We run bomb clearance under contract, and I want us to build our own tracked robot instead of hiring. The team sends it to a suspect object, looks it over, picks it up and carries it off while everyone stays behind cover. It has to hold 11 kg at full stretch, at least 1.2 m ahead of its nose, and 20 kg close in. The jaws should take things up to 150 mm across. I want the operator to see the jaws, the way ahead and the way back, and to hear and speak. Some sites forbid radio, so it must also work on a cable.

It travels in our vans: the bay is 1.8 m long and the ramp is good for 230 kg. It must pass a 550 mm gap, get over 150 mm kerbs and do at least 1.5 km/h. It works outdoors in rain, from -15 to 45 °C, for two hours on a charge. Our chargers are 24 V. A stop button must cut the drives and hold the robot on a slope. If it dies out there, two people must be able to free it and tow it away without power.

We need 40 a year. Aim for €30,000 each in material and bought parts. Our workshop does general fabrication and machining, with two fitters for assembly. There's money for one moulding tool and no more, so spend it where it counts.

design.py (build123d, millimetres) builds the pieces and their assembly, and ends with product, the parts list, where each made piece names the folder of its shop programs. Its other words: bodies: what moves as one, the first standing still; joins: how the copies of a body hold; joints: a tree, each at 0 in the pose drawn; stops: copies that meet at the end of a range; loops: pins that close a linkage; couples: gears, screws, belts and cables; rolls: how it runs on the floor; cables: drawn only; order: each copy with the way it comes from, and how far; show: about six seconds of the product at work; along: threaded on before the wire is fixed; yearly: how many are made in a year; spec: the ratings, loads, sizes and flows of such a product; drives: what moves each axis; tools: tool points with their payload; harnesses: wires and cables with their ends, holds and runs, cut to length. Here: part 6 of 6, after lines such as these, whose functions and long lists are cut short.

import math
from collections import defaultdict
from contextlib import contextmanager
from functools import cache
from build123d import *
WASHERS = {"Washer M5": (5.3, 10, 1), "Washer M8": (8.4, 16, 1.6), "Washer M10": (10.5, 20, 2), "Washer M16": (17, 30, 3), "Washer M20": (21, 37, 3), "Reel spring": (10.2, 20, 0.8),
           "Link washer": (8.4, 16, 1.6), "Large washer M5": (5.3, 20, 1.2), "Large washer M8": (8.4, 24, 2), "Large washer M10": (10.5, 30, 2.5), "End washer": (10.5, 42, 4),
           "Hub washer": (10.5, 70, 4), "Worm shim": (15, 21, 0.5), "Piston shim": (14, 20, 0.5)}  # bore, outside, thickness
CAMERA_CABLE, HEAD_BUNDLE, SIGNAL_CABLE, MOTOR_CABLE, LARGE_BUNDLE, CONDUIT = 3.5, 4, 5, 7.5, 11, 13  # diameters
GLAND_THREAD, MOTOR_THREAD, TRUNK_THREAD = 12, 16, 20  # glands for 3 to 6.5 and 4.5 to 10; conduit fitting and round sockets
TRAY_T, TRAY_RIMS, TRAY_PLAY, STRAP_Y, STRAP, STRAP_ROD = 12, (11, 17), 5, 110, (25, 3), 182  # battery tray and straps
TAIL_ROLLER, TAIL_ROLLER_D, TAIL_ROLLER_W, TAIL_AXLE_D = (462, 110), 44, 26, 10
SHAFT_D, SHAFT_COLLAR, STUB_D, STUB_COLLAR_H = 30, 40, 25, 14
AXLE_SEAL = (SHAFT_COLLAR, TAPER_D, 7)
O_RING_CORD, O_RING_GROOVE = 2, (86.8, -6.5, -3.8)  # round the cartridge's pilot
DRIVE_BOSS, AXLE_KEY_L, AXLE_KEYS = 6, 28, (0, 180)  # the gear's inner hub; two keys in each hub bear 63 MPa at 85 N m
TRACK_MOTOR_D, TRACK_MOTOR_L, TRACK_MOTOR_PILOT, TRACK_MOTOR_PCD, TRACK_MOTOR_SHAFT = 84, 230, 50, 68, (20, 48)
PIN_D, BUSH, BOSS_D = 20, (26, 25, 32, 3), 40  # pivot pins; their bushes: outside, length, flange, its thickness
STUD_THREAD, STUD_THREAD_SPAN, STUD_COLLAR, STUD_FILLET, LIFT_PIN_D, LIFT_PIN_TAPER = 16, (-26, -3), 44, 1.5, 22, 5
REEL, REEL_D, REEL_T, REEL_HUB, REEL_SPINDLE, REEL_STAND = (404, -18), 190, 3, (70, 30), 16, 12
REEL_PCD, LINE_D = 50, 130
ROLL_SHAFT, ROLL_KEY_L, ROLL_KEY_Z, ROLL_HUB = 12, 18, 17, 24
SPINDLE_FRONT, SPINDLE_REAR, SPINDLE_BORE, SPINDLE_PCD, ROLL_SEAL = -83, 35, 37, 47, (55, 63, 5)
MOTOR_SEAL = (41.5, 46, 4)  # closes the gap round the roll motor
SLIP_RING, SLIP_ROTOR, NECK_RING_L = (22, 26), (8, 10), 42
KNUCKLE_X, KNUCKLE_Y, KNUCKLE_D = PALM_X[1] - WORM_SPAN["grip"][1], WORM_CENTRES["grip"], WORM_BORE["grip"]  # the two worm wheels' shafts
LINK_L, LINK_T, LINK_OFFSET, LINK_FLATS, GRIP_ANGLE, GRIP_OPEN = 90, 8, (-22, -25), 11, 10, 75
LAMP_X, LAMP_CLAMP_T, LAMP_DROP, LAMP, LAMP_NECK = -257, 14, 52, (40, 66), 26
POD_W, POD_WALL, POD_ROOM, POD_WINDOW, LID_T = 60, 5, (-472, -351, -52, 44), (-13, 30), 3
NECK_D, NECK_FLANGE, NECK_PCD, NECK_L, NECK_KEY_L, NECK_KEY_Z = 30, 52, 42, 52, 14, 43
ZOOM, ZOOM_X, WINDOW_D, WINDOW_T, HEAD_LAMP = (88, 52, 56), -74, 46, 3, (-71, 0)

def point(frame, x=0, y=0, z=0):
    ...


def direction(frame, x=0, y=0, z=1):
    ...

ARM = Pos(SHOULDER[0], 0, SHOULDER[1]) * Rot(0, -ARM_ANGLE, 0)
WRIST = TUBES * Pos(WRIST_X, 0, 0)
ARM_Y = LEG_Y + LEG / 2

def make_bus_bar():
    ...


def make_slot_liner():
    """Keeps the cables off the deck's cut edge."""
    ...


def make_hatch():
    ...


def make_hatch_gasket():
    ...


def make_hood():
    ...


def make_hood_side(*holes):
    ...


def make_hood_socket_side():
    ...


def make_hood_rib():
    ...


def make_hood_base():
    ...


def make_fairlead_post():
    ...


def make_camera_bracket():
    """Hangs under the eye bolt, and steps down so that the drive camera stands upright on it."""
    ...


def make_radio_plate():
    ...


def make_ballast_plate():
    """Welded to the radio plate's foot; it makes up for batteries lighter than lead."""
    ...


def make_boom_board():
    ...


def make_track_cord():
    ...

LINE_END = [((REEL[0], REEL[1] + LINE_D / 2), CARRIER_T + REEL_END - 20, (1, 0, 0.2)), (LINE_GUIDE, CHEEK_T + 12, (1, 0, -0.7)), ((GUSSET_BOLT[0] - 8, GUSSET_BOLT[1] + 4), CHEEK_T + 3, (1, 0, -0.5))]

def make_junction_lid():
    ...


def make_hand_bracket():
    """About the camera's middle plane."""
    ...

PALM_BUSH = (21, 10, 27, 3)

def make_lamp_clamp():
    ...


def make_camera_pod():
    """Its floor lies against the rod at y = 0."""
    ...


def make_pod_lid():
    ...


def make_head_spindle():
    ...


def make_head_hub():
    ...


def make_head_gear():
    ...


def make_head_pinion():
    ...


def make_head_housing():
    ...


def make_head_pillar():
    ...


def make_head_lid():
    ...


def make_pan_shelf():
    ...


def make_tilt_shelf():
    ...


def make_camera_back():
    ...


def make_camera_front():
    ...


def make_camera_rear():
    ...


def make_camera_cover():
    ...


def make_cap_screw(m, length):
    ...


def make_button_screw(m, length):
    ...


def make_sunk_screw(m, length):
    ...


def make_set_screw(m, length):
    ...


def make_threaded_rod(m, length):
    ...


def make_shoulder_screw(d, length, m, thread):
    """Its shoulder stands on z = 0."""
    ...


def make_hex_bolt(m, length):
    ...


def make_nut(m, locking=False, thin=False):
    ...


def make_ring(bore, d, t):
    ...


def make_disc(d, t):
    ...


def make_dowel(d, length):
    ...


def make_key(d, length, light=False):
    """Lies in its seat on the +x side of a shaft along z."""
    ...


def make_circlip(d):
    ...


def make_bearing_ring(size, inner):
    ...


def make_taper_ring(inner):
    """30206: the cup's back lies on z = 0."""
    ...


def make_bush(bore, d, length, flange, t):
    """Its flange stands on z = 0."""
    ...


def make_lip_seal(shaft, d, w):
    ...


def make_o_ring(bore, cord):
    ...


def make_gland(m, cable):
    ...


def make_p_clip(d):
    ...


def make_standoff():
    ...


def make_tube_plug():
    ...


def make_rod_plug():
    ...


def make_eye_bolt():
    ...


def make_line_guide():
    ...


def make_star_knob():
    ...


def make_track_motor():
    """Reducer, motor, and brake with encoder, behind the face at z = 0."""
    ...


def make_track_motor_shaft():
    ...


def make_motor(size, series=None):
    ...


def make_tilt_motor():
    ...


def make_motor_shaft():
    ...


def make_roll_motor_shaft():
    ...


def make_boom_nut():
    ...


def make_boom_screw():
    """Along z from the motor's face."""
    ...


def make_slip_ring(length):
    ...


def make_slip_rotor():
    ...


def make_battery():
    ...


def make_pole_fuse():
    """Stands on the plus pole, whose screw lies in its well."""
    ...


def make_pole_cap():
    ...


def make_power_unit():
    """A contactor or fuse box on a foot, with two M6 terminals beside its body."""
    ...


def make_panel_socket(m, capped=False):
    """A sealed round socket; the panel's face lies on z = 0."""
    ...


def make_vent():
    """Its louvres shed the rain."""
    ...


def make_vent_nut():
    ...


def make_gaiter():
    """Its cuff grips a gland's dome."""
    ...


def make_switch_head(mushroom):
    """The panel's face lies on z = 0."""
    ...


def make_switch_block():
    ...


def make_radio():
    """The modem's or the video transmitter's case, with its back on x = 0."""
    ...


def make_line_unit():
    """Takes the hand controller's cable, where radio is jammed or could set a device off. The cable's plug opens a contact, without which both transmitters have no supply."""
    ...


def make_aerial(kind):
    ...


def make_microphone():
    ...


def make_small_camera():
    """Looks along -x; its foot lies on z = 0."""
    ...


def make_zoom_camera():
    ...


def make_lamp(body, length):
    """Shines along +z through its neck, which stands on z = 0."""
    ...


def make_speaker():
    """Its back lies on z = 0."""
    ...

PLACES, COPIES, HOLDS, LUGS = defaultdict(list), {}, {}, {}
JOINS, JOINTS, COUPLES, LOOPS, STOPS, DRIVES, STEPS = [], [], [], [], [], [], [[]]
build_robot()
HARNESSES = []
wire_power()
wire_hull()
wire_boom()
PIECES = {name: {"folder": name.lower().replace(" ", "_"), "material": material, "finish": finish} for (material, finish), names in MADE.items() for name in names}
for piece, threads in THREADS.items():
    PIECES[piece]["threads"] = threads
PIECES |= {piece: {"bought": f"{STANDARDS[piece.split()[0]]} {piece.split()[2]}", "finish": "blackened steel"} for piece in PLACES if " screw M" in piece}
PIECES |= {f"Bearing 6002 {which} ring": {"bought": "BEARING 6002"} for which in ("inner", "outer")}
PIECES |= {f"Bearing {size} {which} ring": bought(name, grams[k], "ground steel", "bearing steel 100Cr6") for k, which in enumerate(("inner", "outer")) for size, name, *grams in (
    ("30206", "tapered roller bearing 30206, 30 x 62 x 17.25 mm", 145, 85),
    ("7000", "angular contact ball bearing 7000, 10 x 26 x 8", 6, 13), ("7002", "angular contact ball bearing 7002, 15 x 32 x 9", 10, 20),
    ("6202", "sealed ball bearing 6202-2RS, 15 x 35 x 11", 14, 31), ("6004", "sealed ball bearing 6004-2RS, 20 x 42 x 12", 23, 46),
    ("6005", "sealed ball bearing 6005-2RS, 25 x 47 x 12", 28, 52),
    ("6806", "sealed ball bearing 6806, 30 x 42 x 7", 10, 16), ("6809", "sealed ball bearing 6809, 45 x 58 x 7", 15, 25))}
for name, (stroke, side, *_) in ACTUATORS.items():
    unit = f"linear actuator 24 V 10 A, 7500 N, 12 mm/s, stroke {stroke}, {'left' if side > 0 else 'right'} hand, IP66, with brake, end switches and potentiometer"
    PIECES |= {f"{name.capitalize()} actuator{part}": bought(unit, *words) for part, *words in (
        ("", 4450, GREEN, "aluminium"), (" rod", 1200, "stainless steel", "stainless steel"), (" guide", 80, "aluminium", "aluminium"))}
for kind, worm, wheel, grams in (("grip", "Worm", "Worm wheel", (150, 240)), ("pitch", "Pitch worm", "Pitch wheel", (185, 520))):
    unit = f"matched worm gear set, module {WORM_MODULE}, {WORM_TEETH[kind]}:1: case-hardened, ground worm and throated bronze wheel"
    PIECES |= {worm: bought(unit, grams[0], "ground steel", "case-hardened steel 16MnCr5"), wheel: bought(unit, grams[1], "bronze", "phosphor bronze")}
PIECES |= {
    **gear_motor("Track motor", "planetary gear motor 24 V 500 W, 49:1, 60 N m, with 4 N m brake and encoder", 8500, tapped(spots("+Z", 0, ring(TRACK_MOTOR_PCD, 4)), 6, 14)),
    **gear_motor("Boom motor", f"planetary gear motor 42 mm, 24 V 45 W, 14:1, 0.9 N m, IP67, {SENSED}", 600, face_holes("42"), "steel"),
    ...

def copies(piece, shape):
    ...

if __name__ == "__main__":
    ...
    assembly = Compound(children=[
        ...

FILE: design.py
        *copies("Lamp clamp", make_lamp_clamp()),  # Lamp clamp
        *copies("Camera pod", make_camera_pod()),  # Camera pod
        *copies("Head housing", make_head_housing()),  # Head housing
        *copies("Head spindle", make_head_spindle()),  # Head spindle
        *copies("Head hub", make_head_hub()),  # Head hub
        *copies("Head gear", make_head_gear()),  # Head gear
        *copies("Head key", make_key(NECK_D, NECK_KEY_L, light=True)),  # Head key
        *copies("Circlip 30", make_circlip(NECK_D)),  # Circlip 30
        *copies("Pan shelf", make_pan_shelf()),  # Pan shelf
        *copies("Head pillar", make_head_pillar()),  # Head pillar
        *copies("Head pinion", make_head_pinion()),  # Head pinion
        *copies("Tilt shelf", make_tilt_shelf()),  # Tilt shelf
        *copies("Camera back", make_camera_back()),  # Camera back
        *copies("Camera front", make_camera_front()),  # Camera front
        *copies("Camera rear", make_camera_rear()),  # Camera rear
        *copies("Camera cover", make_camera_cover()),  # Camera cover
        *copies("Head lid", make_head_lid()),  # Head lid
        *copies("Boom board", make_boom_board()),  # Boom board
        *copies("Trunk socket", make_panel_socket(TRUNK_THREAD)),  # Trunk socket
        *copies("Head socket", make_panel_socket(TRUNK_THREAD)),  # Head socket
        *copies("Wrist socket", make_panel_socket(TRUNK_THREAD)),  # Wrist socket
        *copies("Camera socket", make_panel_socket(MOTOR_THREAD)),  # Camera socket
        *copies("Junction lid", make_junction_lid()),  # Junction lid
        *copies("Pod lid", make_pod_lid()),  # Pod lid
        *copies("Hood base", make_hood_base()),  # Hood base
        *copies("Hood", make_hood()),  # Hood
        *copies("Hood side", make_hood_side()),  # Hood side
        *copies("Hood socket side", make_hood_socket_side()),  # Hood socket side
        *copies("Hood rib", make_hood_rib()),  # Hood rib
        *copies("Charge socket", make_panel_socket(MOTOR_THREAD, capped=True)),  # Charge socket
        *copies("Panel nut", make_nut(MOTOR_THREAD, thin=True)),  # Panel nut
        *copies("Hatch gasket", make_hatch_gasket()),  # Hatch gasket
        *copies("Hatch", make_hatch()),  # Hatch
        *copies("Fairlead post", make_fairlead_post()),  # Fairlead post
        *copies("Camera bracket", make_camera_bracket()),  # Camera bracket
        *copies("Radio plate", make_radio_plate()),  # Radio plate
        *copies("Ballast plate", make_ballast_plate()),  # Ballast plate
        *copies("Bearing 30206 inner ring", make_taper_ring(True)),  # Bearing 30206 inner ring
        *copies("Bearing 30206 outer ring", make_taper_ring(False)),  # Bearing 30206 outer ring
        *copies("Axle seal", make_lip_seal(*AXLE_SEAL)),  # Axle seal
        *copies("Cartridge O-ring", make_o_ring(86, O_RING_CORD)),  # Cartridge O-ring
        *copies("Axle key", make_key(SHAFT_D, AXLE_KEY_L)),  # Axle key
        *copies("Track motor", make_track_motor()),  # Track motor
        *copies("Track motor shaft", make_track_motor_shaft()),  # Track motor shaft
        *copies("Pinion key", make_key(TRACK_MOTOR_SHAFT[0], 25)),  # Pinion key
        *copies("Dowel 10x20", make_dowel(10, 20)),  # Dowel 10x20
        *copies("Tail roller screw", make_shoulder_screw(TAIL_AXLE_D, 30, 8, 13)),  # Tail roller screw
        *copies("Bearing 6202 inner ring", make_bearing_ring("6202", True)),  # Bearing 6202 inner ring
        *copies("Bearing 6202 outer ring", make_bearing_ring("6202", False)),  # Bearing 6202 outer ring
        *copies("Washer M10", make_ring(*WASHERS["Washer M10"])),  # Washer M10
        *copies("Washer M8", make_ring(*WASHERS["Washer M8"])),  # Washer M8
        *copies("Nut M10", make_nut(10)),  # Nut M10
        *copies("Washer M20", make_ring(*WASHERS["Washer M20"])),  # Washer M20
        *copies("Locking nut M20", make_nut(20, locking=True)),  # Locking nut M20
        *copies("Bearing 6005 inner ring", make_bearing_ring("6005", True)),  # Bearing 6005 inner ring
        *copies("Bearing 6005 outer ring", make_bearing_ring("6005", False)),  # Bearing 6005 outer ring
        *copies("Large washer M10", make_ring(*WASHERS["Large washer M10"])),  # Large washer M10
        *copies("Track cord", make_track_cord()),  # Track cord
        *copies("Battery", make_battery()),  # Battery
        *copies("Battery rod", make_threaded_rod(6, STRAP_ROD)),  # Battery rod
        *copies("Locking nut M6", make_nut(6, locking=True)),  # Locking nut M6
        *copies("Standoff", make_standoff()),  # Standoff
        *copies("Washer M5", make_ring(*WASHERS["Washer M5"])),  # Washer M5
        *copies("Signal gland", make_gland(GLAND_THREAD, SIGNAL_CABLE)),  # Signal gland
        *copies("Gland nut", make_nut(12, thin=True)),  # Gland nut
        *copies("Microphone", make_microphone()),  # Microphone
        *copies("Contactor", make_power_unit()),  # Contactor
        *copies("Fuse box", make_power_unit()),  # Fuse box
        *copies("Pole fuse", make_pole_fuse()),  # Pole fuse
        *copies("Pole cap", make_pole_cap()),  # Pole cap
        *copies("Bus bar", make_bus_bar()),  # Bus bar
        *copies("Slot liner", make_slot_liner()),  # Slot liner
        *copies("Vent", make_vent()),  # Vent
        *copies("Vent nut", make_vent_nut()),  # Vent nut
        *copies("Cable clip 11", make_p_clip(LARGE_BUNDLE)),  # Cable clip 11
        *copies("Trunk gland", make_gland(TRUNK_THREAD, CONDUIT)),  # Trunk gland
        *copies("Motor gland", make_gland(MOTOR_THREAD, MOTOR_CABLE)),  # Motor gland
        *copies("Tube plug", make_tube_plug()),  # Tube plug
        *copies("Line guide", make_line_guide()),  # Line guide
        *copies("Pivot bush", make_bush(PIN_D, *BUSH)),  # Pivot bush
        *copies("Large washer M8", make_ring(*WASHERS["Large washer M8"])),  # Large washer M8
        *copies("Washer M16", make_ring(*WASHERS["Washer M16"])),  # Washer M16
        *copies("Locking nut M16", make_nut(STUD_THREAD, locking=True)),  # Locking nut M16
        *copies("Bearing 7002 inner ring", make_bearing_ring("7002", True)),  # Bearing 7002 inner ring
        *copies("Bearing 7002 outer ring", make_bearing_ring("7002", False)),  # Bearing 7002 outer ring
        *copies("Wheel key", make_key(KNUCKLE_D, 25)),  # Wheel key
        *copies("Circlip 20", make_circlip(PIN_D)),  # Circlip 20
        *copies("Speaker", make_speaker()),  # Speaker
        *copies("Small camera", make_small_camera()),  # Small camera
        *copies("Recovery line", make_ring(REEL_HUB[0], LINE_D, REEL_HUB[1])),  # Recovery line
        *copies("Reel spring", make_ring(*WASHERS["Reel spring"])),  # Reel spring
        *copies("Reel knob", make_star_knob()),  # Reel knob
        *copies("Boom nut", make_boom_nut()),  # Boom nut
        *copies("Boom screw", make_boom_screw()),  # Boom screw
        *copies("Bearing 6002 inner ring", make_bearing_ring("6002", True)),  # Bearing 6002 inner ring
        *copies("Bearing 6002 outer ring", make_bearing_ring("6002", False)),  # Bearing 6002 outer ring
        *copies("Circlip 15", make_circlip(15)),  # Circlip 15
        *copies("Boom motor", make_motor("42")),  # Boom motor
        *copies("Boom motor shaft", make_motor_shaft()),  # Boom motor shaft
        *copies("Dowel 8x20", make_dowel(8, 20)),  # Dowel 8x20
        *copies("Roll motor", make_motor("42")),  # Roll motor
        *copies("Roll motor shaft", make_roll_motor_shaft()),  # Roll motor shaft
        *copies("Roll key", make_key(ROLL_SHAFT, ROLL_KEY_L)),  # Roll key
        *copies("Bearing 6809 inner ring", make_bearing_ring("6809", True)),  # Bearing 6809 inner ring
        *copies("Bearing 6809 outer ring", make_bearing_ring("6809", False)),  # Bearing 6809 outer ring
        *copies("Circlip 45", make_circlip(45)),  # Circlip 45
        *copies("Roll seal", make_lip_seal(*ROLL_SEAL)),  # Roll seal
        *copies("Motor seal", make_ring(MOTOR_SEAL[0] - 1, MOTOR_SEAL[1] + 0.4, MOTOR_SEAL[2])),  # Motor seal
        *copies("Hand bracket", make_hand_bracket()),  # Hand bracket
        *copies("Grip motor", make_motor("36", "XH")),  # Grip motor
        *copies("Grip motor shaft", make_motor_shaft()),  # Grip motor shaft
        *copies("Finger bush", make_bush(KNUCKLE_D, *PALM_BUSH)),  # Finger bush
        *copies("Link washer", make_ring(*WASHERS["Link washer"])),  # Link washer
        *copies("Large washer M5", make_ring(*WASHERS["Large washer M5"])),  # Large washer M5
        *copies("Link screw", make_shoulder_screw(8, 10, 6, 11)),  # Link screw
        *copies("Slip ring", make_slip_ring(SLIP_RING[1])),  # Slip ring
        *copies("Slip ring rotor", make_slip_rotor()),  # Slip ring rotor
        *copies("Bearing 6004 inner ring", make_bearing_ring("6004", True)),  # Bearing 6004 inner ring
        *copies("Bearing 6004 outer ring", make_bearing_ring("6004", False)),  # Bearing 6004 outer ring
        *copies("Pitch motor", make_motor("42")),  # Pitch motor
        *copies("Pitch motor shaft", make_motor_shaft()),  # Pitch motor shaft
        *copies("Rod plug", make_rod_plug()),  # Rod plug
        *copies("Work lamp", make_lamp(*LAMP)),  # Work lamp
        *copies("Pod window", make_disc(POD_WINDOW[1], WINDOW_T)),  # Pod window
        *copies("Fine gland", make_gland(GLAND_THREAD, CAMERA_CABLE)),  # Fine gland
        *copies("Cable clip 5", make_p_clip(SIGNAL_CABLE)),  # Cable clip 5
        *copies("Cable clip 4", make_p_clip(HEAD_BUNDLE)),  # Cable clip 4
        *copies("Bearing 6806 inner ring", make_bearing_ring("6806", True)),  # Bearing 6806 inner ring
        *copies("Bearing 6806 outer ring", make_bearing_ring("6806", False)),  # Bearing 6806 outer ring
        *copies("Neck slip ring", make_slip_ring(NECK_RING_L)),  # Neck slip ring
        *copies("Neck slip ring rotor", make_slip_rotor()),  # Neck slip ring rotor
        *copies("Pan motor", make_motor("36", "PH")),  # Pan motor
        *copies("Pan motor shaft", make_motor_shaft()),  # Pan motor shaft
        *copies("Tilt motor", make_tilt_motor()),  # Tilt motor
        *copies("Tilt motor shaft", make_motor_shaft()),  # Tilt motor shaft
        *copies("Camera window", make_disc(WINDOW_D, WINDOW_T)),  # Camera window
        *copies("Head lamp", make_lamp(28, 28)),  # Head lamp
        *copies("Zoom camera", make_zoom_camera()),  # Zoom camera
        *copies("Stop button", make_switch_head(True)),  # Stop button
        *copies("Stop button contacts", make_switch_block()),  # Stop button contacts
        *copies("Key switch", make_switch_head(False)),  # Key switch
        *copies("Key switch contacts", make_switch_block()),  # Key switch contacts
        *copies("Eye bolt", make_eye_bolt()),  # Eye bolt
        *copies("Radio", make_radio()),  # Radio
        *copies("Line unit", make_line_unit()),  # Line unit
        *copies("Cable gaiter", make_gaiter()),  # Cable gaiter
        *copies("Video transmitter", make_radio()),  # Video transmitter
        *copies("Whip aerial", make_aerial("whip")),  # Whip aerial
        *copies("Rod aerial", make_aerial("rod")),  # Rod aerial
        *copies("Button screw M4x10", make_button_screw(4, 10)),  # Button screw M4x10
        *copies("Button screw M4x12", make_button_screw(4, 12)),  # Button screw M4x12
        *copies("Button screw M4x16", make_button_screw(4, 16)),  # Button screw M4x16
        *copies("Button screw M5x6", make_button_screw(5, 6)),  # Button screw M5x6
        *copies("Button screw M5x8", make_button_screw(5, 8)),  # Button screw M5x8
        *copies("Button screw M5x10", make_button_screw(5, 10)),  # Button screw M5x10
        *copies("Button screw M5x12", make_button_screw(5, 12)),  # Button screw M5x12
        *copies("Button screw M5x16", make_button_screw(5, 16)),  # Button screw M5x16
        *copies("Button screw M5x25", make_button_screw(5, 25)),  # Button screw M5x25
        *copies("Button screw M6x8", make_button_screw(6, 8)),  # Button screw M6x8
        *copies("Button screw M6x10", make_button_screw(6, 10)),  # Button screw M6x10
        *copies("Button screw M6x12", make_button_screw(6, 12)),  # Button screw M6x12
        *copies("Button screw M6x35", make_button_screw(6, 35)),  # Button screw M6x35
        *copies("Button screw M6x55", make_button_screw(6, 55)),  # Button screw M6x55
        *copies("Button screw M8x16", make_button_screw(8, 16)),  # Button screw M8x16
        *copies("Button screw M8x20", make_button_screw(8, 20)),  # Button screw M8x20
        *copies("Button screw M8x25", make_button_screw(8, 25)),  # Button screw M8x25
        *copies("Button screw M10x60", make_button_screw(10, 60)),  # Button screw M10x60
        *copies("Button screw M10x70", make_button_screw(10, 70)),  # Button screw M10x70
        *copies("Cap screw M3x6", make_cap_screw(3, 6)),  # Cap screw M3x6
        *copies("Cap screw M3x16", make_cap_screw(3, 16)),  # Cap screw M3x16
        *copies("Cap screw M4x10", make_cap_screw(4, 10)),  # Cap screw M4x10
        *copies("Cap screw M4x16", make_cap_screw(4, 16)),  # Cap screw M4x16
        *copies("Cap screw M4x25", make_cap_screw(4, 25)),  # Cap screw M4x25
        *copies("Cap screw M4x40", make_cap_screw(4, 40)),  # Cap screw M4x40
        *copies("Cap screw M5x12", make_cap_screw(5, 12)),  # Cap screw M5x12
        *copies("Cap screw M5x25", make_cap_screw(5, 25)),  # Cap screw M5x25
        *copies("Cap screw M5x45", make_cap_screw(5, 45)),  # Cap screw M5x45
        *copies("Cap screw M5x55", make_cap_screw(5, 55)),  # Cap screw M5x55
        *copies("Cap screw M5x90", make_cap_screw(5, 90)),  # Cap screw M5x90
        *copies("Cap screw M6x30", make_cap_screw(6, 30)),  # Cap screw M6x30
        *copies("Cap screw M8x20", make_cap_screw(8, 20)),  # Cap screw M8x20
        *copies("Cap screw M8x25", make_cap_screw(8, 25)),  # Cap screw M8x25
        *copies("Cap screw M8x35", make_cap_screw(8, 35)),  # Cap screw M8x35
        *copies("Cap screw M10x20", make_cap_screw(10, 20)),  # Cap screw M10x20
        *copies("Countersunk screw M3x16", make_sunk_screw(3, 16)),  # Countersunk screw M3x16
        *copies("Countersunk screw M4x12", make_sunk_screw(4, 12)),  # Countersunk screw M4x12
        *copies("Countersunk screw M4x16", make_sunk_screw(4, 16)),  # Countersunk screw M4x16
        *copies("Countersunk screw M4x20", make_sunk_screw(4, 20)),  # Countersunk screw M4x20
        *copies("Countersunk screw M4x40", make_sunk_screw(4, 40)),  # Countersunk screw M4x40
        *copies("Countersunk screw M5x16", make_sunk_screw(5, 16)),  # Countersunk screw M5x16
        *copies("Countersunk screw M6x16", make_sunk_screw(6, 16)),  # Countersunk screw M6x16
        *copies("Countersunk screw M6x20", make_sunk_screw(6, 20)),  # Countersunk screw M6x20
        *copies("Countersunk screw M8x20", make_sunk_screw(8, 20)),  # Countersunk screw M8x20
        *copies("Countersunk screw M8x25", make_sunk_screw(8, 25)),  # Countersunk screw M8x25
        *copies("Hexagon screw M6x10", make_hex_bolt(6, 10)),  # Hexagon screw M6x10
        *copies("Hexagon screw M6x12", make_hex_bolt(6, 12)),  # Hexagon screw M6x12
        *copies("Hexagon screw M8x10", make_hex_bolt(8, 10)),  # Hexagon screw M8x10
        *copies("Hexagon screw M10x90", make_hex_bolt(10, 90)),  # Hexagon screw M10x90
        *copies("Set screw M4x4", make_set_screw(4, 4)),  # Set screw M4x4
        *copies("Set screw M4x6", make_set_screw(4, 6)),  # Set screw M4x6
        *copies("Set screw M5x6", make_set_screw(5, 6)),  # Set screw M5x6
        *copies("Set screw M5x8", make_set_screw(5, 8)),  # Set screw M5x8
        *copies("Set screw M6x6", make_set_screw(6, 6)),  # Set screw M6x6
        *copies("Set screw M6x10", make_set_screw(6, 10)),  # Set screw M6x10
    ])

product = {
    "name": "Tracked bomb disposal robot",
    "yearly": 40,
    "pieces": PIECES,
    "bodies": {body: [copy for copy, (on, _) in COPIES.items() if on == body] for body, _ in COPIES.values()},
    "joins": JOINS,
    "joints": JOINTS,  # each range is the joint's own: in some poses the head meets the aerials or the junction box first, or the hand the hull or floor
    "stops": STOPS,
    "loops": LOOPS,
    "couples": COUPLES,
    "drives": DRIVES,
    # 11 kg at any reach, 70% of what tips it there; 27 kg with the boom drawn in, the frame no further than upright and the hand hanging
    "tools": [{"on": "Gripper body-1", "at": point(WRIST, KNUCKLE_X - LINK_L - 34), "payload_kg": 11}],
    "rolls": {"along": [-1, 0, 0], "wheels": [["left track", "Sprocket-1"], ["right track", "Sprocket-2"]]},  # the sprockets run in the belts, whose cleats stand on the floor
    "harnesses": HARNESSES,
    "cables": [{"d": 2, "finish": "#b9b5a3 plastic", "through": [["arm", point(ARM, x, -ARM_Y - out, z), direction(ARM, *way)] for (x, z), out, way in LINE_END]}],
    "order": STEPS[0],
    "show": [
        {"move": {"roll": 300, "pan": 40, "tilt": -15}, "seconds": 1.5},
        {"move": {"shoulder": 55, "elbow": 25, "wrist pitch": -20, "left finger link": 50, "pan": 0}, "seconds": 1.5},
        {"move": {"extension": 250, "wrist roll": 180}, "seconds": 1},
        {"move": {"left finger link": 5}, "seconds": 0.6},
        {"move": {"shoulder": 15, "elbow": 30, "extension": 0, "wrist pitch": 0, "tilt": 0, "roll": 0}, "seconds": 1.6},
    ],
    "spec": {"grams": 196000, "volts": 24, "watts": 350, "run_hours": 2, "use": "vehicle, outdoor", "celsius": [-15, 45]},
}
